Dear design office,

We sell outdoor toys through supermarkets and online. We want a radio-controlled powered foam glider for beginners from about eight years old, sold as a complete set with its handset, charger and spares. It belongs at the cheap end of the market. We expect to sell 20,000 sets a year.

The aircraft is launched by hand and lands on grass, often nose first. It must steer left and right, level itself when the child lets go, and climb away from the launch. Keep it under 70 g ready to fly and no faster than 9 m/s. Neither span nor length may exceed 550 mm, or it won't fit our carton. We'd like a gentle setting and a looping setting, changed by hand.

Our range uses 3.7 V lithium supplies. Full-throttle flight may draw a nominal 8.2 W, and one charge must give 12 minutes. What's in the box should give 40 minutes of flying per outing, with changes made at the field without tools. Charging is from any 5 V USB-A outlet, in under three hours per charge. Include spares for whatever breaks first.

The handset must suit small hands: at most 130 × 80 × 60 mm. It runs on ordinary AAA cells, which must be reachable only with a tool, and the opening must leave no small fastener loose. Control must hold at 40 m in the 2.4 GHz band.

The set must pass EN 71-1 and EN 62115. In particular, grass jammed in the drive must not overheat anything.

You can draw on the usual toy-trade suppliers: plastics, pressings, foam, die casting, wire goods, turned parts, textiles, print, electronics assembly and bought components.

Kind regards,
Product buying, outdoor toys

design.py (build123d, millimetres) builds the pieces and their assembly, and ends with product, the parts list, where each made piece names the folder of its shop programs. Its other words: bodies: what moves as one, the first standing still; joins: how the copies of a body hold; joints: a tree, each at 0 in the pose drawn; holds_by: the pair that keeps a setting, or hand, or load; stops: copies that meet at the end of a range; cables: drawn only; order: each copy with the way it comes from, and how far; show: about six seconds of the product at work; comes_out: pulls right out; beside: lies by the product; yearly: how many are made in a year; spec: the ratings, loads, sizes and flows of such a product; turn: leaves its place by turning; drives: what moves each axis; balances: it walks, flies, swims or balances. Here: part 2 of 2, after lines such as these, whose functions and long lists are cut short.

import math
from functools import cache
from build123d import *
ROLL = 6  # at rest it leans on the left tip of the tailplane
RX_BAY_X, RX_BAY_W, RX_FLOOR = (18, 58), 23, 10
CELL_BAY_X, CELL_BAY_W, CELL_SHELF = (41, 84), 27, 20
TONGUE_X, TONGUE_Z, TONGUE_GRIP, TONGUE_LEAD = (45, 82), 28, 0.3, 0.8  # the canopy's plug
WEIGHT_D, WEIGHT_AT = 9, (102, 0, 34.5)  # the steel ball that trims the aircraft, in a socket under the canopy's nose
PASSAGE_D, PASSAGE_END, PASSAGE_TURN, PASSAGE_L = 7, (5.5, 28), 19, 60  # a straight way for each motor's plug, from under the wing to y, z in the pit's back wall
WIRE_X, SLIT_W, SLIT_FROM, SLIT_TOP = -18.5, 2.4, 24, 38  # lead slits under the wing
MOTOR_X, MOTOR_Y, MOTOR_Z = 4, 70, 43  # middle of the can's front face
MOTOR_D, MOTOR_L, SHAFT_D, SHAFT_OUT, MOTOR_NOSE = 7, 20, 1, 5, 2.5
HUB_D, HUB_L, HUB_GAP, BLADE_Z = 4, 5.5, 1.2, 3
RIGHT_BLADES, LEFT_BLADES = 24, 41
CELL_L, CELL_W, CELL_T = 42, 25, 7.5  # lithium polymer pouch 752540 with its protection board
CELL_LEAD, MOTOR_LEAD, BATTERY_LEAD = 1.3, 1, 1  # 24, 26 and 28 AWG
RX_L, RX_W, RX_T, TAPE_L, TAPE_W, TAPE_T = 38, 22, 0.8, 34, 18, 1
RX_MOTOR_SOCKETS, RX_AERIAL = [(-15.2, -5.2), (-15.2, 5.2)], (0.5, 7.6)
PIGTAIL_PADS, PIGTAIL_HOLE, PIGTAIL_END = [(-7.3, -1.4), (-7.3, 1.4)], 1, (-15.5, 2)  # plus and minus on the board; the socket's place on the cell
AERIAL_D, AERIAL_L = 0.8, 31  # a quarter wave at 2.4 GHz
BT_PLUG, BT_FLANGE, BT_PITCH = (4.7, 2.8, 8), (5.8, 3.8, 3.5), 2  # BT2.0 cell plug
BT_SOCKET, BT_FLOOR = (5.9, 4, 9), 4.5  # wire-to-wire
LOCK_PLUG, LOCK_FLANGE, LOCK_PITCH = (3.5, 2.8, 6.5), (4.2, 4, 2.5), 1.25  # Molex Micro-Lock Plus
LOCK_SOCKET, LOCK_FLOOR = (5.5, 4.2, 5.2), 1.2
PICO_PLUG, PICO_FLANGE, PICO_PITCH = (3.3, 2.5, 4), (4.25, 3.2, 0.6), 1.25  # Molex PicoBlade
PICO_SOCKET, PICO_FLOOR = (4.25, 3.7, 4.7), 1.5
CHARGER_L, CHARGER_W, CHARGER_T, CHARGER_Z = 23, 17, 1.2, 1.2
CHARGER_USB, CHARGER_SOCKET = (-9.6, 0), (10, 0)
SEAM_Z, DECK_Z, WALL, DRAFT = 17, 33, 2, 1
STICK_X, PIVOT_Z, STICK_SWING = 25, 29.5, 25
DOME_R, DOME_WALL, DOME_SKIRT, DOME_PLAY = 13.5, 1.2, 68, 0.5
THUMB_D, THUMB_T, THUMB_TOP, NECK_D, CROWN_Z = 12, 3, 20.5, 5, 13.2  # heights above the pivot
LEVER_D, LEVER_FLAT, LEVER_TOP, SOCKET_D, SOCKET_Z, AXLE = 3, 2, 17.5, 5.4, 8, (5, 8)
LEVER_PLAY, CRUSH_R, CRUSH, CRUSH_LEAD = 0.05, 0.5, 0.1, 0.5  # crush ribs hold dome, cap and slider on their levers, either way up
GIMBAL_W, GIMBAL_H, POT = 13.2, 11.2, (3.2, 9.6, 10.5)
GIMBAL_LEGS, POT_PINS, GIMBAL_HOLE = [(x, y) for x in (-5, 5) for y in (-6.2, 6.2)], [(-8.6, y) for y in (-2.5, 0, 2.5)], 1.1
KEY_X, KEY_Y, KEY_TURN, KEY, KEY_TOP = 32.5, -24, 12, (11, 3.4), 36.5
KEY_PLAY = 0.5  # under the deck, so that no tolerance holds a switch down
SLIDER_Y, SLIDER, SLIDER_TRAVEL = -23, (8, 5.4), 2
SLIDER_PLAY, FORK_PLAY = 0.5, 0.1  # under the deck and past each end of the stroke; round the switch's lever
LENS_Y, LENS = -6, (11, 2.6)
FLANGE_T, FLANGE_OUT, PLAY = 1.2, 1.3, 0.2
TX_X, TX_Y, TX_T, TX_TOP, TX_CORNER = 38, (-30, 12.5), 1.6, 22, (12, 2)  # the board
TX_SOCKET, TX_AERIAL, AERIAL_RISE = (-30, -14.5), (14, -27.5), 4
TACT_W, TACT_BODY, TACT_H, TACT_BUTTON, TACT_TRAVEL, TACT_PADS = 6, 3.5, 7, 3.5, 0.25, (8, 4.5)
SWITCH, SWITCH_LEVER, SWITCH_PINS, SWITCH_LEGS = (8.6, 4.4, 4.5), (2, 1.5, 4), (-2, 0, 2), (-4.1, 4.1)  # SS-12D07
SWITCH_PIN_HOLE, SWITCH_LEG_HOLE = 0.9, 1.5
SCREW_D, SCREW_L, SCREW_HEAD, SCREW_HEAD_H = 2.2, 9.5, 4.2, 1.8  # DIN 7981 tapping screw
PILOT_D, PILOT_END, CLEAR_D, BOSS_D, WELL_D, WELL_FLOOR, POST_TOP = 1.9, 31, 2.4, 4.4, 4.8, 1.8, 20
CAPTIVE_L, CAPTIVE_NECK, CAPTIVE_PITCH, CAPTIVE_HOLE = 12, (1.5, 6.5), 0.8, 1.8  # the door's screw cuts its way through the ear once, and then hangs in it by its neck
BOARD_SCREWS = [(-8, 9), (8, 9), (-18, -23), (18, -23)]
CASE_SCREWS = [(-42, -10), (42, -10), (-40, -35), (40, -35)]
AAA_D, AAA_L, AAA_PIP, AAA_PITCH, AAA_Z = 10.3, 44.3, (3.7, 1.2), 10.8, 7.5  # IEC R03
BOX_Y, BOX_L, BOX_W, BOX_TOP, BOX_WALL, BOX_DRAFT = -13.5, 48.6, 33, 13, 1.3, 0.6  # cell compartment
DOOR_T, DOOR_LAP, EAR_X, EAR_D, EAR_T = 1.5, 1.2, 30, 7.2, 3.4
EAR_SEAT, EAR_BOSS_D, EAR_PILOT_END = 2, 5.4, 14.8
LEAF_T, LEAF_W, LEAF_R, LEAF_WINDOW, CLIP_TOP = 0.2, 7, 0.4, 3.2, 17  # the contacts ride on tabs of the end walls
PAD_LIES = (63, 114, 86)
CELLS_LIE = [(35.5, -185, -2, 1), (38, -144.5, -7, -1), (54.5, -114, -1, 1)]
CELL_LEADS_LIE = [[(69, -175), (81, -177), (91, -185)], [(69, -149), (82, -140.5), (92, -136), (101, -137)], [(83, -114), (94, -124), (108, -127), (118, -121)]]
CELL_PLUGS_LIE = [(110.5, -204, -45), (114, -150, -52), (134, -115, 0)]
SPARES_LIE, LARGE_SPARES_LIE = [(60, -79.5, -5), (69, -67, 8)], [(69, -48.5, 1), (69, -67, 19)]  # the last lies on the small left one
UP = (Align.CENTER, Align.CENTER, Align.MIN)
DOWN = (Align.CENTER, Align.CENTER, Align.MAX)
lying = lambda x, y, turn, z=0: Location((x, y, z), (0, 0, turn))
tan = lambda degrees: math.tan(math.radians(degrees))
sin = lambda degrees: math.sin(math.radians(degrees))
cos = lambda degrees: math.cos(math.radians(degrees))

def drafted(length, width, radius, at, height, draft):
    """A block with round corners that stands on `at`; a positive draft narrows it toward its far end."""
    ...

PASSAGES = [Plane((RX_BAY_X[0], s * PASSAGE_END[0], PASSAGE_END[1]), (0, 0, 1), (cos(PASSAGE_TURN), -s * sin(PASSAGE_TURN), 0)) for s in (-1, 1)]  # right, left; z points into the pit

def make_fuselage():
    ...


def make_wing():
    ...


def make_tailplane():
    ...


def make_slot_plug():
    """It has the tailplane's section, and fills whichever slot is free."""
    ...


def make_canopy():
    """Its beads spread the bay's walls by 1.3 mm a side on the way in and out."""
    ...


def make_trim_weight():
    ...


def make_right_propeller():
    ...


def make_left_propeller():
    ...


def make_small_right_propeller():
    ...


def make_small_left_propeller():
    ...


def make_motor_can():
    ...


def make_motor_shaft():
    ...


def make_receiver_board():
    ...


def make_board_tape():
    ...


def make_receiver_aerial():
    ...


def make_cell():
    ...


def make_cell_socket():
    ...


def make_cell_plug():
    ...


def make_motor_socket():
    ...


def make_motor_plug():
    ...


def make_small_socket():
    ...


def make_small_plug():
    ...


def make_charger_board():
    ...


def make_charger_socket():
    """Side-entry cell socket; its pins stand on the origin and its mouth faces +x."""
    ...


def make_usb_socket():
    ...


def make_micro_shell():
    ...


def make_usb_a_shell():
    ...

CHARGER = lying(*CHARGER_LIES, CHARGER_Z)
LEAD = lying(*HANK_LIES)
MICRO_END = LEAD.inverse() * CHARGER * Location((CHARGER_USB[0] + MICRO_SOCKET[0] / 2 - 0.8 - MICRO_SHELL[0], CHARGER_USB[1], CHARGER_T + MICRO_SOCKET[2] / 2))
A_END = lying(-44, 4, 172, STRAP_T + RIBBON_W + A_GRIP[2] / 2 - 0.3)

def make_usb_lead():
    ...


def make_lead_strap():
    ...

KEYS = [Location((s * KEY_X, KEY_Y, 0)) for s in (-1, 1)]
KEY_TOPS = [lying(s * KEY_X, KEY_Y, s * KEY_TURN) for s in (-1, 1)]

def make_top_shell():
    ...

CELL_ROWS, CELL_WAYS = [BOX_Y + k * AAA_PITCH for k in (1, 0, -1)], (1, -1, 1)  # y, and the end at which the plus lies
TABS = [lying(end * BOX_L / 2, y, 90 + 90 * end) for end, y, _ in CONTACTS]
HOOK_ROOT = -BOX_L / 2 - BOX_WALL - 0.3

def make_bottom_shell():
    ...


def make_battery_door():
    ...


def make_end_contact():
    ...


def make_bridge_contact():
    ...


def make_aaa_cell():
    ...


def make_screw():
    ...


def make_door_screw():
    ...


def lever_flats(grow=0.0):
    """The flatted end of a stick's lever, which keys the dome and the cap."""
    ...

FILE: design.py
def crush_ribs(halves, mouth, end):
    """A rib on each side of a lever that is halves[0] by halves[1] from its axis; None leaves that pair out."""
    places = [(s * (half + CRUSH_R - CRUSH) * (k == 0), s * (half + CRUSH_R - CRUSH) * (k == 1)) for k, half in enumerate(halves) if half for s in (-1, 1)]
    return [Solid.make_cylinder(CRUSH_R, end - mouth - CRUSH_LEAD, Plane((x, y, mouth + CRUSH_LEAD))) for x, y in places]


def make_stick_dome():
    """About the stick's pivot; it closes the hole in the shell."""
    inner, hem = DOME_R - DOME_WALL, DOME_R * cos(DOME_SKIRT)
    at = lambda radius, angle: (radius * sin(angle), radius * cos(angle))
    with BuildPart() as dome:
        with BuildSketch(Plane.XZ):
            with BuildLine():
                crown, root = (math.sqrt(DOME_R ** 2 - CROWN_Z ** 2), CROWN_Z), (SOCKET_D / 2 + 0.1, math.sqrt(inner ** 2 - (SOCKET_D / 2 + 0.1) ** 2))
                ThreePointArc(crown, at(DOME_R, 40), at(DOME_R, DOME_SKIRT))
                Line(at(DOME_R, DOME_SKIRT), (math.sqrt(inner ** 2 - hem ** 2), hem))
                ThreePointArc((math.sqrt(inner ** 2 - hem ** 2), hem), at(inner, 40), root)
                Polyline(root, (SOCKET_D / 2, SOCKET_Z), (0, SOCKET_Z), (0, CROWN_Z), crown)
            make_face()
        revolve(axis=Axis.Z)
        add(lever_flats(LEVER_PLAY), mode=Mode.SUBTRACT)
        add(crush_ribs((LEVER_FLAT / 2, None), SOCKET_Z, CROWN_Z))
    return dome.part


def make_stick_cap():
    """About the stick's pivot; a thumb pad with a dished top on a neck."""
    rim, neck, under = THUMB_D / 2, NECK_D / 2, THUMB_TOP - THUMB_T
    with BuildPart() as cap:
        with BuildSketch(Plane.XZ):
            with BuildLine():
                ThreePointArc((0, THUMB_TOP - 0.6), (rim / 2, THUMB_TOP - 0.4), (rim - 1, THUMB_TOP))
                ThreePointArc((rim - 1, THUMB_TOP), (rim - 0.3, THUMB_TOP - 0.3), (rim, THUMB_TOP - 1))
                Polyline((rim, THUMB_TOP - 1), (rim - 0.05, THUMB_TOP - 1.6), (rim - 1, under + 0.4), (neck + 0.8, under), (neck + 0.1, under - 0.8), (neck, CROWN_Z),
                         (0, CROWN_Z), (0, THUMB_TOP - 0.6))
            make_face()
        revolve(axis=Axis.Z)
        add(lever_flats(LEVER_PLAY).moved(Location((0, 0, 0.3))), mode=Mode.SUBTRACT)
        add(crush_ribs((LEVER_FLAT / 2, LEVER_D / 2), CROWN_Z, LEVER_TOP + 0.5))
    return cap.part


def make_gimbal():
    """A stick module on the board's top; its lever swings about x, and the potentiometer stands at -x."""
    pivot, reach = PIVOT_Z - TX_TOP, LEVER_D / 2 / cos(STICK_SWING)
    with BuildPart() as frame:
        Box(GIMBAL_W, GIMBAL_W, GIMBAL_H, align=UP)
        with Locations((-(GIMBAL_W + POT[0]) / 2, 0)):
            Box(*POT, align=UP)
        with BuildSketch(Plane.YZ):
            mouth = reach + (GIMBAL_H - pivot) * tan(STICK_SWING)
            Polygon((-reach, pivot), (reach, pivot), (mouth, GIMBAL_H), (-mouth, GIMBAL_H), align=None)
            with Locations((0, pivot)):
                Circle(AXLE[0] / 2 + 0.04)
        extrude(amount=AXLE[1] / 2 + 0.04, both=True, mode=Mode.SUBTRACT)
        with Locations(*GIMBAL_LEGS, *POT_PINS):
            Box(0.7, 0.6, TX_T + 1.2, align=DOWN)
    return frame.part


def make_gimbal_lever():
    with BuildPart() as lever:
        add(lever_flats())
        chamfer(lever.faces().sort_by(Axis.Z)[-1].edges(), 0.3)
        Cylinder(LEVER_D / 2, SOCKET_Z, align=UP)
        Cylinder(AXLE[0] / 2, AXLE[1], rotation=(0, 90, 0))
    return lever.part


def make_trim_key():
    """About the underside of the deck."""
    with BuildPart() as key:
        with BuildSketch(Plane.XY.offset(-KEY_PLAY)):
            SlotOverall(*KEY)
        extrude(amount=KEY_TOP - DECK_Z + WALL + KEY_PLAY, taper=0.6)
        fillet(key.faces().sort_by(Axis.Z)[-1].edges(), 0.8)
        with BuildSketch(Plane.XY.offset(-KEY_PLAY)):
            SlotOverall(KEY[0] + 2 * FLANGE_OUT, KEY[1] + 2 * FLANGE_OUT)
        extrude(amount=-FLANGE_T)
        Cylinder(TACT_BUTTON / 2 - 0.25, DECK_Z - WALL - TX_TOP - TACT_H, align=DOWN)
        for s in (-1, 1):  # cored from below
            add(drafted(2.6, 1.4, 0.6, (s * 3.1, 0, -KEY_PLAY - FLANGE_T), FLANGE_T + 4, 0.6), mode=Mode.SUBTRACT)
    return key.part


def make_power_slider():
    """About the underside of the deck."""
    height, below = KEY_TOP - DECK_Z + WALL, DECK_Z - WALL - TX_TOP - SWITCH[2]
    with BuildPart() as slider:
        add(drafted(*SLIDER, 1, (0, 0, -SLIDER_PLAY), height + SLIDER_PLAY, 0.6))
        with Locations((0, 0, height)):
            with GridLocations(2, 0, 3, 1):
                Box(1, SLIDER[1], 0.4, align=DOWN, mode=Mode.SUBTRACT)  # grip
        add(drafted(SLIDER[0] + 2 * SLIDER_TRAVEL + 2 * FLANGE_OUT, SLIDER[1] + 2 * FLANGE_OUT, 1, (0, 0, -SLIDER_PLAY), -FLANGE_T, 1))
        add(drafted(SWITCH_LEVER[0] + 2.6, SWITCH_LEVER[1] + 2.6, 0.5, (0, 0, -SLIDER_PLAY), SLIDER_PLAY + 0.6 - below, 0.6))
        with Locations((0, 0, -below)):
            Box(SWITCH_LEVER[0] + 2 * FORK_PLAY, SWITCH_LEVER[1] + 2 * FORK_PLAY, SWITCH_LEVER[2], align=UP, mode=Mode.SUBTRACT)
        add(drafted(SWITCH_LEVER[0] - 0.3, SWITCH_LEVER[1] - 0.2, 0.3, (0, 0, SWITCH_LEVER[2] - below), 3, 0.6), mode=Mode.SUBTRACT)  # cored above the lever's shoulder
        add(crush_ribs((None, SWITCH_LEVER[1] / 2), 0.6 - below, SWITCH_LEVER[2] - below))
    return slider.part


def make_lamp_lens():
    """About the underside of the deck."""
    with BuildPart() as lens:
        with BuildSketch():
            SlotOverall(*LENS, rotation=90)
        extrude(amount=WALL + 1)
        fillet(lens.faces().sort_by(Axis.Z)[-1].edges(), 0.8)
        with BuildSketch():
            SlotOverall(LENS[0] + 2 * FLANGE_OUT, LENS[1] + 2 * FLANGE_OUT, rotation=90)
        extrude(amount=-FLANGE_T)
    return lens.part


STICKS = [Location((-STICK_X, 0, 0)), Location((STICK_X, 0, 0), (0, 0, 90))]  # throttle, steering


def make_transmitter_board():
    with BuildPart() as board:
        with BuildSketch() as plan:
            with Locations((0, sum(TX_Y) / 2)):
                Rectangle(2 * TX_X, TX_Y[1] - TX_Y[0])
            fillet(plan.vertices().group_by(Axis.Y)[-1], TX_CORNER[0])
            fillet(plan.vertices().group_by(Axis.Y)[0], TX_CORNER[1])
            with Locations(*BOARD_SCREWS):
                Circle(CLEAR_D / 2, mode=Mode.SUBTRACT)
            with Locations(*STICKS):
                with Locations(*GIMBAL_LEGS, *POT_PINS):
                    Circle(GIMBAL_HOLE / 2, mode=Mode.SUBTRACT)
            for places, hole in ((SWITCH_PINS, SWITCH_PIN_HOLE), (SWITCH_LEGS, SWITCH_LEG_HOLE)):
                with Locations(*[(x, SLIDER_Y) for x in places]):
                    Circle(hole / 2, mode=Mode.SUBTRACT)
            with Locations(TX_AERIAL):
                Circle(AERIAL_D / 2 + 0.05, mode=Mode.SUBTRACT)
        extrude(amount=TX_T)
    return board.part


def make_transmitter_aerial():
    with BuildPart() as aerial:
        with BuildLine():
            FilletPolyline((0, 0, -TX_T), (0, 0, AERIAL_RISE), (0, -2.5, AERIAL_RISE), (AERIAL_RISE + 2.5 - AERIAL_L, -2.5, AERIAL_RISE), radius=1)
        with BuildSketch(Plane.XY.offset(-TX_T)):
            Circle(AERIAL_D / 2)
        sweep()
    return aerial.part


def make_tact_body():
    with BuildPart() as body:
        Box(TACT_W, TACT_W, TACT_BODY, align=UP)
        with GridLocations(TACT_PADS[0] - 0.6, TACT_PADS[1], 2, 2):
            Box(1.6, 0.7, 0.3, align=UP)
        with Locations((0, 0, TACT_BODY)):
            Cylinder(TACT_BUTTON / 2 + 0.05, 0.8 + TACT_TRAVEL, align=DOWN, mode=Mode.SUBTRACT)
    return body.part


def make_tact_button():
    with BuildPart() as button:
        with Locations((0, 0, TACT_H)):
            Cylinder(TACT_BUTTON / 2, TACT_H - TACT_BODY + 0.8, align=DOWN)
        chamfer(button.faces().sort_by(Axis.Z)[-1].edges(), 0.15)
    return button.part


def make_switch_body():
    with BuildPart() as body:
        Box(*SWITCH, align=UP)
        with Locations((0, 0, SWITCH[2])):
            Box(SWITCH_LEVER[0] + SLIDER_TRAVEL, SWITCH_LEVER[1] + 0.1, 1, align=DOWN, mode=Mode.SUBTRACT)
        with Locations(*[(x, 0) for x in SWITCH_PINS]):
            Box(0.6, 0.4, 3, align=DOWN)
        with Locations(*[(x, 0) for x in SWITCH_LEGS]):
            Box(0.3, 1.1, 3, align=DOWN)
    return body.part


def make_switch_lever():
    with BuildPart() as lever:
        with Locations((0, 0, SWITCH[2] - 0.95)):
            Box(*SWITCH_LEVER[:2], SWITCH_LEVER[2] + 0.95, align=UP)
    return lever.part


# ---------------------------------------------------------------- places

PLANE = Location((0, 0, 0.2), (-ROLL, 0, 0))
MOTORS = [PLANE * Location((MOTOR_X, s * MOTOR_Y, MOTOR_Z), (0, 90, 0)) for s in (-1, 1)]  # right, left
HUBS = [motor * Location((0, 0, HUB_GAP), (0, 0, turn)) for motor, turn in zip(MOTORS, (RIGHT_BLADES, LEFT_BLADES))]
TAPE = PLANE * Location((sum(RX_BAY_X) / 2, 0, RX_FLOOR))
RECEIVER = TAPE * Location((0, 0, TAPE_T))
MOTOR_SOCKETS = [RECEIVER * lying(*at, 90, RX_T) for at in RX_MOTOR_SOCKETS]
FLIGHT_CELL = PLANE * Location((sum(CELL_BAY_X) / 2, 0, CELL_SHELF))  # the cell in use
CELL_SOCKET = FLIGHT_CELL * Location((*PIGTAIL_END, CELL_T + BT_SOCKET[1] / 2)) * Rot(0, 90, 0) * Rot(0, 0, 90)  # under the canopy, where fingers reach it
LOOSE_CELLS = [lying(*cell[:3]) for cell in CELLS_LIE]
LOOSE_PLUGS = [lying(*at, BT_FLANGE[1] / 2) * Rot(0, -90, 0) * Rot(0, 0, 90) for at in CELL_PLUGS_LIE]
PAD = lying(*PAD_LIES)
BOARD_TOP = PAD * Location((0, 0, TX_TOP))
UNDER_DECK = PAD * Location((0, 0, DECK_Z - WALL))
LEVERS = [PAD * stick * Location((0, 0, PIVOT_Z), (tilt, 0, 0)) for stick, tilt in zip(STICKS, (STICK_SWING, 0))]
SLIDER_OFF = Location((-SLIDER_TRAVEL / 2, SLIDER_Y, 0))
BATTERY_SOCKET = PAD * Location((*TX_SOCKET, TX_TOP - TX_T), (180, 0, 0))
CLIPS = [PAD * tab for tab in TABS]
AAA_CELLS = [PAD * Location((-way * AAA_L / 2, y, AAA_Z), (0, 90 * way, 0)) for y, way in zip(CELL_ROWS, CELL_WAYS)]
SCREWS = [PAD * Location(at, (180, 0, 0)) for at in (*[(x, y, TX_TOP - TX_T) for x, y in BOARD_SCREWS], *[(x, y, POST_TOP - WELL_FLOOR) for x, y in CASE_SCREWS])]
DOOR_SCREW = PAD * Location((EAR_X, BOX_Y, EAR_SEAT), (180, 0, 0))

spot = lambda place, *at: [round(v, 3) for v in (place * Location(at or (0, 0, 0))).position]
way = lambda place, *to: [round(v, 6) for v in (place * Location(to)).position - place.position]
copies = lambda name, *numbers: [f"{name}-{n}" for n in numbers]


def wire(d, colour, *stations):
    """A lead through stations (place, point) or (place, point, heading)."""
    points = [Vector(spot(place, *at)) for place, at, *_ in stations]
    heading = lambda k: Vector(way(stations[k][0], *stations[k][2])) if len(stations[k]) > 2 else points[min(k + 1, len(points) - 1)] - points[max(k - 1, 0)]
    return {"d": d, "finish": f"{colour} rubber", "through": [["frame", list(p), [round(v, 4) for v in heading(k).normalized()]] for k, p in enumerate(points)]}


def motor_lead(side, pole, colour):
    """From the can along the open slit, up the passage, and through a bight of slack to its plug."""
    s, apart, passage = 2 * side - 1, pole * 0.55, PLANE * PASSAGES[side].location
    return wire(MOTOR_LEAD, colour,
                (PLANE, (MOTOR_X - MOTOR_L + 0.4, s * (MOTOR_Y + 1), MOTOR_Z - 2.2 - apart), (-1, 0, 0)),
                (PLANE, (WIRE_X + apart, s * (MOTOR_Y - 1.2), MOTOR_Z - 4.2 - apart)),
                *[(PLANE, (WIRE_X + apart, s * y, SLIT_TOP - 1), (0, -s, 0)) for y in (MOTOR_Y - 6, SLIT_FROM + 8)],
                (PLANE, (WIRE_X + apart, s * (SLIT_FROM + 0.5), PASSAGE_END[1] + 4.5)),
                *[(passage, (0, -s * apart, along), (0, 0, 1)) for along in (-34, -2)],
                *[(PLANE, (RX_BAY_X[0] + x, s * (y + apart), PASSAGE_END[1] + z)) for x, y, z in ((5, 4, 3.5), (10, 5.5, 3), (9.5, 6.5, -1.5))],
                (MOTOR_SOCKETS[side], (s * pole * LOCK_PITCH / 2, 0, LOCK_FLOOR + LOCK_PLUG[2] - 0.5), (0, 0, -1)))


def flight_lead(pole, colour):
    apart = pole * 0.75
    return wire(CELL_LEAD, colour, (FLIGHT_CELL, (-CELL_L / 2, -7 + apart, CELL_T / 2), (-1, 0, 0)),
                *[(PLANE, (x, y + apart, CELL_SHELF + z)) for x, y, z in ((35.5, -6.5, 5.5), (33, -6, 12), (39, -5, 19), (52, -3, 20.5), (64, 0, 19.5), (68.5, 1.5, 14.5), (65, 2, 10))],
                (CELL_SOCKET, (pole * BT_PITCH / 2, 0, BT_FLOOR + BT_PLUG[2] - 0.5), (0, 0, -1)))


def pigtail(pole, colour):
    return wire(CELL_LEAD, colour, (CELL_SOCKET, (pole * BT_PITCH / 2, 0, 0), (0, 0, -1)), (PLANE, (38, 1.8 + pole, CELL_SHELF + 8.5)), (PLANE, (31.8, 0.8 + pole, CELL_SHELF + 2)),
                (RECEIVER, (*PIGTAIL_PADS[pole > 0], RX_T), (0, 0, -1)))


def loose_lead(k, pole, colour):
    side, floor = CELLS_LIE[k][3], Location()
    line = [Vector(spot(LOOSE_CELLS[k], CELL_L / 2, side * 9, 0)), *map(Vector, CELL_LEADS_LIE[k]), Vector(CELL_PLUGS_LIE[k][:2])]
    beside = [p + (b - a).normalized().cross(Vector(0, 0, -pole * 0.75)) for a, p, b in zip(line, line[1:], line[2:])]
    return wire(CELL_LEAD, colour, (LOOSE_CELLS[k], (CELL_L / 2, side * 9 + pole * 0.75, CELL_T / 2), (1, 0, 0)), *[(floor, (p.X, p.Y, BT_FLANGE[1] / 2)) for p in beside],
                (LOOSE_PLUGS[k], (pole * BT_PITCH / 2, 0, BT_PLUG[2] - 0.5), (0, 0, -1)))


def battery_lead(contact_number, pole, colour, *between):
    """From the top of an end contact, with slack enough to part the shells and reach the plug."""
    return wire(BATTERY_LEAD, colour, (CLIPS[contact_number], (-BOX_WALL / 2, 0, CLIP_TOP + LEAF_R + LEAF_T + 0.4), (-pole, 0, 0)), *[(PAD, at) for at in between],
                (BATTERY_SOCKET, (pole * PICO_PITCH / 2, 0, PICO_FLOOR + PICO_PLUG[2] - 0.5), (0, 0, -1)))


def made(folder, material, finish, **more):
    return {"folder": folder, "material": material, "finish": finish, **more}


def bought(name, material, finish, grams, **more):
    return {"bought": name, "material": material, "finish": finish, "grams": grams, **more}


def put(names, place, to, travel, **more):
    return {"put": [names] if isinstance(names, str) else names, "from": way(place, *to), "travel": travel, **more}


YELLOW, WHITE, BLACK, RED, CRIMSON = "#dcc425 plastic", "#eeeae8 plastic", "#1c1a1b plastic", "#d9262a plastic", "#b52840 plastic"
MOTOR = "coreless motor 7 x 20, shaft 1, 3.7 V, 1.1 ohm, 33000 rpm free"
THROTTLE = "stick potentiometer 13 x 13, one axis, 5k, with friction drag"
STEERING = "stick potentiometer 13 x 13, one axis, 5k, spring centred"
TACT = "tactile switch 6 x 6 x 7, surface mount, 1.6 N"
SLIDE = "slide switch SS-12D07 G4, changeover, 0.3 A, with detent"
USB_LEAD = "flat USB lead, USB-A to micro-B, 0.75 m, 5 V 2 A, with strap"
FLOOR = Location()
SIDES = (("right", 0), ("left", 1))

product = {
    "name": "Twin-motor foam RC glider with transmitter",
    "yearly": 20000,
    "pieces": {
        "Fuselage": made("fuselage", "foam", YELLOW),
        "Wing": made("wing", "foam", YELLOW),
        "Tailplane": made("tailplane", "foam", YELLOW),
        "Slot plug": made("slot_plug", "foam", WHITE),
        "Canopy": made("canopy", "foam", BLACK),
        "Right propeller": made("right_propeller", "PP", RED),
        "Left propeller": made("left_propeller", "PP", BLACK),
        "Small right propeller": made("small_right_propeller", "PP", RED),
        "Small left propeller": made("small_left_propeller", "PP", RED),
        "Board tape": made("board_tape", "foam", WHITE),  # PE foam, adhesive on both faces
        "Receiver board": made("receiver_board", "FR4", "green"),
        "Charger board": made("charger_board", "FR4", "#16284a plastic"),
        "Transmitter board": made("transmitter_board", "FR4", "green"),
        "Top shell": made("top_shell", "ABS", WHITE),
        "Bottom shell": made("bottom_shell", "ABS", WHITE),
        "Battery door": made("battery_door", "ABS", WHITE),
        "Stick dome": made("stick_dome", "ABS", BLACK),
        "Stick cap": made("stick_cap", "ABS", BLACK),
        "Trim key": made("trim_key", "ABS", BLACK),
        "Power slider": made("power_slider", "ABS", BLACK),
        "Lamp lens": made("lamp_lens", "PC", "#2a1618 plastic"),  # smoked
        "End contact": made("end_contact", "phosphor bronze", "nickel", flexible=True),
        "Bridge contact": made("bridge_contact", "phosphor bronze", "nickel", flexible=True),
        "Trim weight": {"bought": f"BALL {WEIGHT_D}"},
        "Motor can": bought(MOTOR, "steel, nickel plated", "nickel", 3.3),
        "Motor shaft": bought(MOTOR, "stainless steel", "steel", 0.18),
        "Flight cell": bought("lithium polymer pouch cell 752540, 3.7 V, 500 mAh, 20C, with protection board (4.28 V, 2.8 V, 8 A) and leads", "foil pouch in a PVC wrap", "#e2b11c plastic", 13),
        "Cell plug": bought("BT2.0 cell plug, 2 poles, 2.0 mm, 9 A", "PA66", WHITE, 0.25),
        "Cell socket": bought("BT2.0 wire-to-wire socket, 2 poles, 2.0 mm, 9 A, on a 24 AWG pigtail", "PA66", WHITE, 0.5),
        "Charger socket": bought("BT2.0 angled board socket, 2 poles, 2.0 mm", "PA66", WHITE, 0.3),
        "Motor plug": bought("Molex Micro-Lock Plus 505565-0201 plug, 2 poles, 1.25 mm, 3.6 A", "PBT", WHITE, 0.1),
        "Motor socket": bought("Molex Micro-Lock Plus 505568-0271 socket, 2 poles, 1.25 mm, 3.6 A", "PA66", WHITE, 0.15),
        "Small plug": bought("Molex PicoBlade 51021-0200 plug, 2 poles, 1.25 mm", "PA66", WHITE, 0.05),
        "Small socket": bought("Molex PicoBlade 53398-0271 socket, 2 poles, 1.25 mm", "PA66", WHITE, 0.1),
        "USB socket": bought("micro-USB B socket, Molex 47346-0001", "stainless steel", "nickel", 0.25),
        "Receiver aerial": bought("aerial wire 0.8 x 31, 2.4 GHz", "copper wire in PVC", WHITE, 0.05),
        "Transmitter aerial": bought("aerial wire 0.8 x 31, 2.4 GHz, bent", "copper wire in PVC", WHITE, 0.05),
        "USB lead": bought(USB_LEAD, "copper wire in TPE", CRIMSON, 15),
        "USB-A shell": bought(USB_LEAD, "brass", "brass", 1.3),
        "Micro-USB shell": bought(USB_LEAD, "stainless steel", "nickel", 0.3),
        "Lead strap": bought(USB_LEAD, "silicone", "#c92e3c plastic", 0.8),
        "Throttle gimbal": bought(THROTTLE, "steel and PA6", "zinc steel", 3),
        "Throttle lever": bought(THROTTLE, "zinc", "zinc steel", 0.8),
        "Steering gimbal": bought(STEERING, "steel and PA6", "zinc steel", 3),
        "Steering lever": bought(STEERING, "zinc", "zinc steel", 0.8),
        "Tactile switch": bought(TACT, "PA6", BLACK, 0.25),
        "Tactile button": bought(TACT, "POM", "grey plastic", 0.06),
        "Power switch": bought(SLIDE, "zinc steel", "zinc steel", 0.37),
        "Switch lever": bought(SLIDE, "POM", BLACK, 0.04),
        "AAA cell": {"bought": "CELL AAA"},
        "Screw": {"bought": f"TAPPING {SCREW_D}x{SCREW_L}"},
        "Door screw": bought(f"captive pan-head tapping screw {SCREW_D} x {CAPTIVE_L} with waisted shank, for battery doors", "zinc steel", "zinc steel", 0.4,
                             threads=[{"male": True, "d": SCREW_D, "pitch": -CAPTIVE_PITCH, "from": [0, 0, -CAPTIVE_NECK[1]], "to": [0, 0, -CAPTIVE_L]}]),
    },
    "bodies": {
        "frame": ["Fuselage-1"],
        "right rotor": ["Motor shaft-1", "Right propeller-1"],
        "left rotor": ["Motor shaft-2", "Left propeller-1"],
        "canopy": ["Canopy-1"],
        "throttle stick": ["Throttle lever-1", "Stick dome-1", "Stick cap-1"],
        "steering stick": ["Steering lever-1", "Stick dome-2", "Stick cap-2"],
        "left key": ["Trim key-1", "Tactile button-1"],
        "right key": ["Trim key-2", "Tactile button-2"],
        "slider": ["Power slider-1", "Switch lever-1"],
    },
    "joins": [
        # The glue on the foam is a polyolefin hot melt, which holds on EPP
        ["Wing-1", "Fuselage-1", "glue"], ["Tailplane-1", "Fuselage-1", "press"], ["Slot plug-1", "Fuselage-1", "press"], ["Trim weight-1", "Fuselage-1", "glue"],
        *[[can_copy, "Wing-1", "glue"] for can_copy in copies("Motor can", 1, 2)],
        ["Right propeller-1", "Motor shaft-1", "press"], ["Left propeller-1", "Motor shaft-2", "press"],
        ["Board tape-1", "Fuselage-1", "glue"], ["Receiver board-1", "Board tape-1", "glue"],
        *[[part, "Receiver board-1", "solder"] for part in ("Receiver aerial-1", *copies("Motor socket", 1, 2))],
        # Every plug holds by its contacts and its detent, and pulls out by hand
        *[[f"Motor plug-{n}", f"Motor socket-{n}", "press"] for n in (1, 2)], ["Small plug-1", "Small socket-1", "press"],
        ["Cell plug-1", "Cell socket-1", "press"], ["Micro-USB shell-1", "USB socket-1", "press"],
        ["Flight cell-1", "Fuselage-1", "clamp"],  # wedged between four foam ribs, and changed by hand
        ["Cell socket-1", "Flight cell-1", "rests"],  # its leads and the canopy keep it there in flight
        ["Left propeller-2", "Small left propeller-1", "rests"],
        *[[part, "Charger board-1", "solder"] for part in ("Charger socket-1", "USB socket-1")],
        *[[part, "Transmitter board-1", "solder"] for part in
          ("Transmitter aerial-1", "Throttle gimbal-1", "Steering gimbal-1", "Power switch-1", "Small socket-1", *copies("Tactile switch", 1, 2))],
        *[[f"Stick {part}-{n}", f"{stick} lever-1", "press"] for part in ("dome", "cap") for n, stick in ((1, "Throttle"), (2, "Steering"))],
        ["Power slider-1", "Switch lever-1", "press"],
        *[[f"Trim key-{n}", f"Tactile button-{n}", "rests"] for n in (1, 2)],
        ["Lamp lens-1", "Top shell-1", "glue"],
        *[[clip, "Bottom shell-1", "snap"] for clip in (*copies("End contact", 1, 2), *copies("Bridge contact", 1, 2))],
    ],
    "joints": [
        *[{"name": f"{side} propeller", "type": "hinge", "on": "frame", "moves": f"{side} rotor", "at": spot(MOTORS[k]), "axis": way(PLANE, 1, 0, 0)} for side, k in SIDES],
        {"name": "canopy", "type": "slide", "on": "frame", "moves": "canopy", "at": spot(PLANE, sum(TONGUE_X) / 2, 0, TONGUE_Z), "axis": way(PLANE, 0, 0, 1),
         "range": [0, 40], "comes_out": True, "holds_by": ["Canopy-1", "Fuselage-1"]},
        {"name": "throttle", "type": "hinge", "on": "frame", "moves": "throttle stick", "at": spot(LEVERS[0]), "axis": way(PAD, -1, 0, 0),
         "range": [0, 2 * STICK_SWING], "holds_by": ["Throttle lever-1", "Throttle gimbal-1"]},
        {"name": "steering", "type": "hinge", "on": "frame", "moves": "steering stick", "at": spot(LEVERS[1]), "axis": way(PAD, 0, 1, 0),
         "range": [-STICK_SWING, STICK_SWING], "holds_by": ["Steering lever-1", "Steering gimbal-1"]},
        *[{"name": f"{side} trim", "type": "slide", "on": "frame", "moves": f"{side} key", "at": spot(UNDER_DECK * KEYS[1 - k]), "axis": [0, 0, -1],
           "range": [0, TACT_TRAVEL], "holds_by": [f"Tactile button-{2 - k}", f"Tactile switch-{2 - k}"]} for side, k in SIDES],
        {"name": "power", "type": "slide", "on": "frame", "moves": "slider", "at": spot(UNDER_DECK * SLIDER_OFF), "axis": way(PAD, 1, 0, 0),
         "range": [0, SLIDER_TRAVEL], "holds_by": ["Switch lever-1", "Power switch-1"]},
    ],
    "stops": [
        {"joint": "canopy", "at": 0, "between": ["Canopy-1", "Fuselage-1"]},
        *[{"joint": "throttle", "at": at, "between": ["Throttle lever-1", "Throttle gimbal-1"]} for at in (0, 2 * STICK_SWING)],
        *[{"joint": "steering", "at": at, "between": ["Steering lever-1", "Steering gimbal-1"]} for at in (-STICK_SWING, STICK_SWING)],
        *[{"joint": f"{side} trim", "at": TACT_TRAVEL, "between": [f"Tactile button-{2 - k}", f"Tactile switch-{2 - k}"]} for side, k in SIDES],
        *[{"joint": "power", "at": at, "between": ["Switch lever-1", "Power switch-1"]} for at in (0, SLIDER_TRAVEL)],
    ],
    # The winding is the slow one that suits 65 mm propellers; 1.07 mN m an ampere.
    # At 7 m/s each draws 1 A at 22,500 rpm and pulls 0.14 N, against 0.12 N of drag in all; held still 1.1 A and 0.22 N, and 1.3 A on a full cell.
    # Its peak, at rest or blocked, is 4.2 V over 1.1 ohm and 0.2 ohm of cell, leads, MOSFET and shunt: 3.2 A.
    "drives": [{"joint": f"{side} propeller", "by": [f"Motor can-{k + 1}", f"Motor shaft-{k + 1}"], "rated": 0.001, "peak": 0.0034, "speed": 135000} for side, k in SIDES],
    "balances": True,
    # Aircraft, VBAT: flight cell, 3.7 V, 2.2 A at full throttle and 6.4 A at most, by its 9 A plug and the pigtail to J1 of the receiver. Pulling this plug is
    #   the hard stop. The cell gives 10 A; its protection board opens above 8 A, which a short circuit reaches and two starting motors don't.
    #   Right motor: 5 A MOSFET Q1, freewheel diode D1, shunt R10, 3.6 A socket J2, white and black leads. Left motor: Q2, D2, R11, J3, red and blue leads.
    #   U1 reads both shunts. It opens the throttle over 0.3 s, and takes a motor as blocked when that draws 70% of the standstill current for its duty
    #   for 0.3 s (3.4 J, 2 K in the can); both motors then stay off until the throttle has been closed, as they do after the cell is plugged in. They also stop 0.5 s after the signal is lost, and at 3.0 V.
    # Aircraft, +3V0: regulator U3, 30 mA, for controller U1, radio U2 with its aerial, and gyro U4, all on the board. R5 and R6 let U1 watch the cell.
    # Transmitter, VBAT: three AAA cells, 4.5 V, 60 mA, from the end contacts by the red and black leads to J1, then through diode D2 and the power switch.
    # Transmitter, +3V0: regulator U3 for controller, radio, both stick potentiometers, trim keys, lamp and buzzer, all on the board.
    # Charger: 5 V from the USB lead; U1 gives 4.2 V at 0.28 A to the cell socket, and fills a cell in two hours.
    "cables": [
        motor_lead(0, -1, "white"), motor_lead(0, 1, "black"), motor_lead(1, -1, "red"), motor_lead(1, 1, "blue"),  # dabs of glue keep them in the slits
        flight_lead(-1, "red"), flight_lead(1, "black"),
        pigtail(-1, "red"), pigtail(1, "black"),  # a bead of glue on the board relieves them
        *[loose_lead(k, pole, colour) for k in range(len(CELLS_LIE)) for pole, colour in ((-1, "red"), (1, "black"))],
        battery_lead(0, -1, "red", (15, -4.5, 17), (0, -12, 15.8), (-14, -18, 15.8), (-26, -18.9, 15.8), (-35, -19, 15), (-38.5, -17.5, 11), (-35, -15.3, 7.8), (-31.2, -14.5, 10.8)),
        battery_lead(3, 1, "black", (-33, -26, 17), (-43, -27, 13.5), (-46, -22, 9), (-40, -17.5, 5.5), (-33, -14.5, 5.3), (-29.5, -14.5, 9.5)),
    ],
    "order": [
        {"put": ["Fuselage-1"]},
        put("Wing-1", PLANE, (0, 1, 0), 270),  # dry, up to its lug; hot melt then goes into the two channels under it
        put("Tailplane-1", PLANE, (0, 1, 0), 130),
        put("Slot plug-1", PLANE, (0, -1, 0), 30),
        *[put([f"Motor can-{n}", f"Motor shaft-{n}"], PLANE, (1, 0, 0), 25) for n in (1, 2)],  # its plug goes down through the seat's window first
        put("Trim weight-1", PLANE, (0, 0, 1), 25),  # onto a drop of hot melt
        put("Board tape-1", PLANE, (0, 0, 1), 55),
        {"group": "receiver", "steps": [{"put": ["Receiver board-1"]}, put([*copies("Motor socket", 1, 2), "Receiver aerial-1"], PLANE, (0, 0, 1), 10)]},
        put("@receiver", PLANE, (0, 0, 1), 55),
        put(copies("Motor plug", 1, 2), PLANE, (0, 0, 1), 50),  # each comes on its motor's leads, pushed up its straight passage and taken in the open pit
        put(["Right propeller-1", "Left propeller-1"], PLANE, (1, 0, 0), 10),
        put("Flight cell-1", PLANE, (0, 0, 1), 50),
        # The socket comes on the receiver's pigtail and the plug on the cell; they are mated above the bay and tucked in
        {"group": "cell connector", "steps": [{"put": ["Cell socket-1"]}, put("Cell plug-1", CELL_SOCKET, (0, 0, 1), 8)]},
        put("@cell connector", PLANE, (0, 0, 1), 30),
        put("Canopy-1", PLANE, (0, 0, 1), 40),
        {"group": "sticks and board", "steps": [
            {"put": ["Transmitter board-1"]},
            put("Small socket-1", PAD, (0, 0, -1), 10),
            *[put([f"Tactile switch-{n}", f"Tactile button-{n}"], PAD, (0, 0, 1), 10) for n in (1, 2)],
            put(["Power switch-1", "Switch lever-1"], PAD, (0, 0, 1), 10),
            put("Transmitter aerial-1", PAD, (0, 0, 1), 10),
            *[put([f"{stick} gimbal-1", f"{stick} lever-1"], PAD, (0, 0, 1), 10) for stick in ("Throttle", "Steering")],
            *[put(f"Stick dome-{k + 1}", LEVERS[k], (0, 0, 1), 15) for k in (0, 1)],
            put("Power slider-1", PAD, (0, 0, 1), 10)]},
        {"group": "lower half", "steps": [
            {"put": ["Bottom shell-1"]},
            put([*copies("End contact", 1, 2), *copies("Bridge contact", 1, 2)], PAD, (0, 0, 1), 15)]},

        {"group": "transmitter", "steps": [
            {"put": ["Top shell-1"]},  # face down in a nest, so that the keys lie in their windows; domes and slider are fast on the board's levers
            put(["Lamp lens-1", *copies("Trim key", 1, 2)], PAD, (0, 0, -1), 25),
            put("@sticks and board", PAD, (0, 0, -1), 40),
            put(copies("Screw", 1, 2, 3, 4), PAD, (0, 0, -1), 15),
            put("Small plug-1", PAD, (0, 0, -1), 10),
            put("@lower half", PAD, (0, 0, -1), 15),
            put(copies("Screw", 5, 6, 7, 8), PAD, (0, 0, -1), 25),
            *[put(f"Stick cap-{k + 1}", LEVERS[k], (0, 0, 1), 10) for k in (0, 1)],
            put(copies("AAA cell", 1, 2, 3), PAD, (0, 0, -1), 15),
            {"put": ["Battery door-1"], "turn": {"at": spot(PAD, HOOK_ROOT, BOX_Y, WALL), "axis": way(PAD, 0, 1, 0), "angle": 6},
             "path": [way(PAD, 2.4, 0, -0.25), way(PAD, 0, 0, -12)]},
            put("Door screw-1", PAD, (0, 0, -1), 15)]},
        put("@transmitter", FLOOR, (0, 0, 1), 60),
        {"group": "charger", "steps": [
            {"put": ["Charger board-1"]},
            put(["Charger socket-1", "USB socket-1"], FLOOR, (0, 0, 1), 10),
            put(["USB lead-1", "USB-A shell-1", "Micro-USB shell-1", "Lead strap-1"], CHARGER, (-1, 0, 0), 12)]},
        put("@charger", FLOOR, (0, 0, 1), 15),
        put([*copies("Flight cell", 2, 3, 4), *copies("Cell plug", 2, 3, 4)], FLOOR, (0, 0, 1), 15),
        put(["Right propeller-2", "Small right propeller-1", "Small left propeller-1"], FLOOR, (0, 0, 1), 10),
        put("Left propeller-2", FLOOR, (0, 0, 1), 10),
    ],
    "beside": ["Bottom shell-1", "USB lead-1", "USB-A shell-1", "Micro-USB shell-1", "Lead strap-1", "Charger board-1", "Charger socket-1", "USB socket-1",
               *copies("Flight cell", 2, 3, 4), "Right propeller-2", "Left propeller-2", "Small right propeller-1", "Small left propeller-1"],
    "show": [
        {"move": {"canopy": 30}, "seconds": 0.6},
        {"move": {"canopy": 0, "power": SLIDER_TRAVEL}, "seconds": 0.6},
        {"move": {"throttle": 2 * STICK_SWING, "right propeller": 720, "left propeller": -720}, "seconds": 1.2},
        {"move": {"steering": STICK_SWING, "right propeller": 1080, "left propeller": -2160}, "seconds": 1.2, "steady": True},
        {"move": {"steering": -STICK_SWING, "right propeller": 2520, "left propeller": -2520}, "seconds": 1.2, "steady": True},
        {"move": {"steering": 0, "right trim": TACT_TRAVEL, "left trim": TACT_TRAVEL, "right propeller": 2880, "left propeller": -2880}, "seconds": 0.4, "steady": True},
        {"move": {"throttle": 0, "right trim": 0, "left trim": 0, "right propeller": 3240, "left propeller": -3240}, "seconds": 0.8},
    ],
    "spec": {
        "grams": 215,  # estimate for the whole set: aircraft 62, transmitter with its cells 95, three cells 40, lead, charger and spares 20, with the airframe in EPP
        "volts": 3.7, "watts": 8.2, "run_hours": 0.2,
    },
}


if __name__ == "__main__":
    can, shaft, right_prop, left_prop = make_motor_can(), make_motor_shaft(), make_right_propeller(), make_left_propeller()
    cell, cell_plug, motor_socket, motor_plug = make_cell(), make_cell_plug(), make_motor_socket(), make_motor_plug()
    gimbal, lever, dome, cap = make_gimbal(), make_gimbal_lever(), make_stick_dome(), make_stick_cap()
    key, tact, button = make_trim_key(), make_tact_body(), make_tact_button()
    end_contact, bridge_contact, aaa_cell, screw = make_end_contact(), make_bridge_contact(), make_aaa_cell(), make_screw()
    assembly = Compound(children=[
        PLANE * make_fuselage(),  # Fuselage-1
        PLANE * make_wing(),  # Wing-1
        PLANE * make_tailplane(),  # Tailplane-1
        PLANE * make_slot_plug(),  # Slot plug-1
        PLANE * make_canopy(),  # Canopy-1
        PLANE * Location(WEIGHT_AT) * make_trim_weight(),  # Trim weight-1
        *[place * can for place in MOTORS],  # Motor can
        *[place * shaft for place in MOTORS],  # Motor shaft
        HUBS[0] * right_prop,  # Right propeller-1
        HUBS[1] * left_prop,  # Left propeller-1
        TAPE * make_board_tape(),  # Board tape-1
        RECEIVER * make_receiver_board(),  # Receiver board-1
        RECEIVER * Location(RX_AERIAL) * make_receiver_aerial(),  # Receiver aerial-1
        CELL_SOCKET * make_cell_socket(),  # Cell socket-1
        *[place * motor_socket for place in MOTOR_SOCKETS],  # Motor socket
        *[place * Location((0, 0, LOCK_FLOOR)) * motor_plug for place in MOTOR_SOCKETS],  # Motor plug
        BATTERY_SOCKET * make_small_socket(),  # Small socket-1
        BATTERY_SOCKET * Location((0, 0, PICO_FLOOR)) * make_small_plug(),  # Small plug-1
        *[place * cell for place in (FLIGHT_CELL, *LOOSE_CELLS)],  # Flight cell
        *[place * cell_plug for place in (CELL_SOCKET * Location((0, 0, BT_FLOOR)), *LOOSE_PLUGS)],  # Cell plug
        lying(*LARGE_SPARES_LIE[0]) * right_prop,  # Right propeller-2
        lying(*SPARES_LIE[0]) * make_small_right_propeller(),  # Small right propeller-1
        lying(*SPARES_LIE[1]) * make_small_left_propeller(),  # Small left propeller-1
        lying(*LARGE_SPARES_LIE[1], HUB_L) * left_prop,  # Left propeller-2
        CHARGER * make_charger_board(),  # Charger board-1
        CHARGER * Location((*CHARGER_SOCKET, CHARGER_T)) * make_charger_socket(),  # Charger socket-1
        CHARGER * Location((*CHARGER_USB, CHARGER_T)) * make_usb_socket(),  # USB socket-1
        LEAD * make_usb_lead(),  # USB lead-1
        LEAD * MICRO_END * make_micro_shell(),  # Micro-USB shell-1
        LEAD * A_END * make_usb_a_shell(),  # USB-A shell-1
        LEAD * make_lead_strap(),  # Lead strap-1
        PAD * make_top_shell(),  # Top shell-1
        PAD * make_bottom_shell(),  # Bottom shell-1
        PAD * make_battery_door(),  # Battery door-1
        BOARD_TOP * Location((0, 0, -TX_T)) * make_transmitter_board(),  # Transmitter board-1
        BOARD_TOP * Location(TX_AERIAL) * make_transmitter_aerial(),  # Transmitter aerial-1
        BOARD_TOP * STICKS[0] * gimbal,  # Throttle gimbal-1
        BOARD_TOP * STICKS[1] * gimbal,  # Steering gimbal-1
        LEVERS[0] * lever,  # Throttle lever-1
        LEVERS[1] * lever,  # Steering lever-1
        *[place * dome for place in LEVERS],  # Stick dome
        *[place * cap for place in LEVERS],  # Stick cap
        *[UNDER_DECK * place * key for place in KEY_TOPS],  # Trim key
        *[BOARD_TOP * place * tact for place in KEYS],  # Tactile switch
        *[BOARD_TOP * place * button for place in KEYS],  # Tactile button
        BOARD_TOP * Location((0, SLIDER_Y)) * make_switch_body(),  # Power switch-1
        BOARD_TOP * SLIDER_OFF * make_switch_lever(),  # Switch lever-1
        UNDER_DECK * SLIDER_OFF * make_power_slider(),  # Power slider-1
        UNDER_DECK * Location((0, LENS_Y)) * make_lamp_lens(),  # Lamp lens-1
        *[CLIPS[k] * end_contact for k in (0, 3)],  # End contact
        *[CLIPS[k] * bridge_contact for k in (1, 2)],  # Bridge contact
        *[place * aaa_cell for place in AAA_CELLS],  # AAA cell
        *[place * screw for place in SCREWS],  # Screw
        DOOR_SCREW * make_door_screw(),  # Door screw-1
    ])
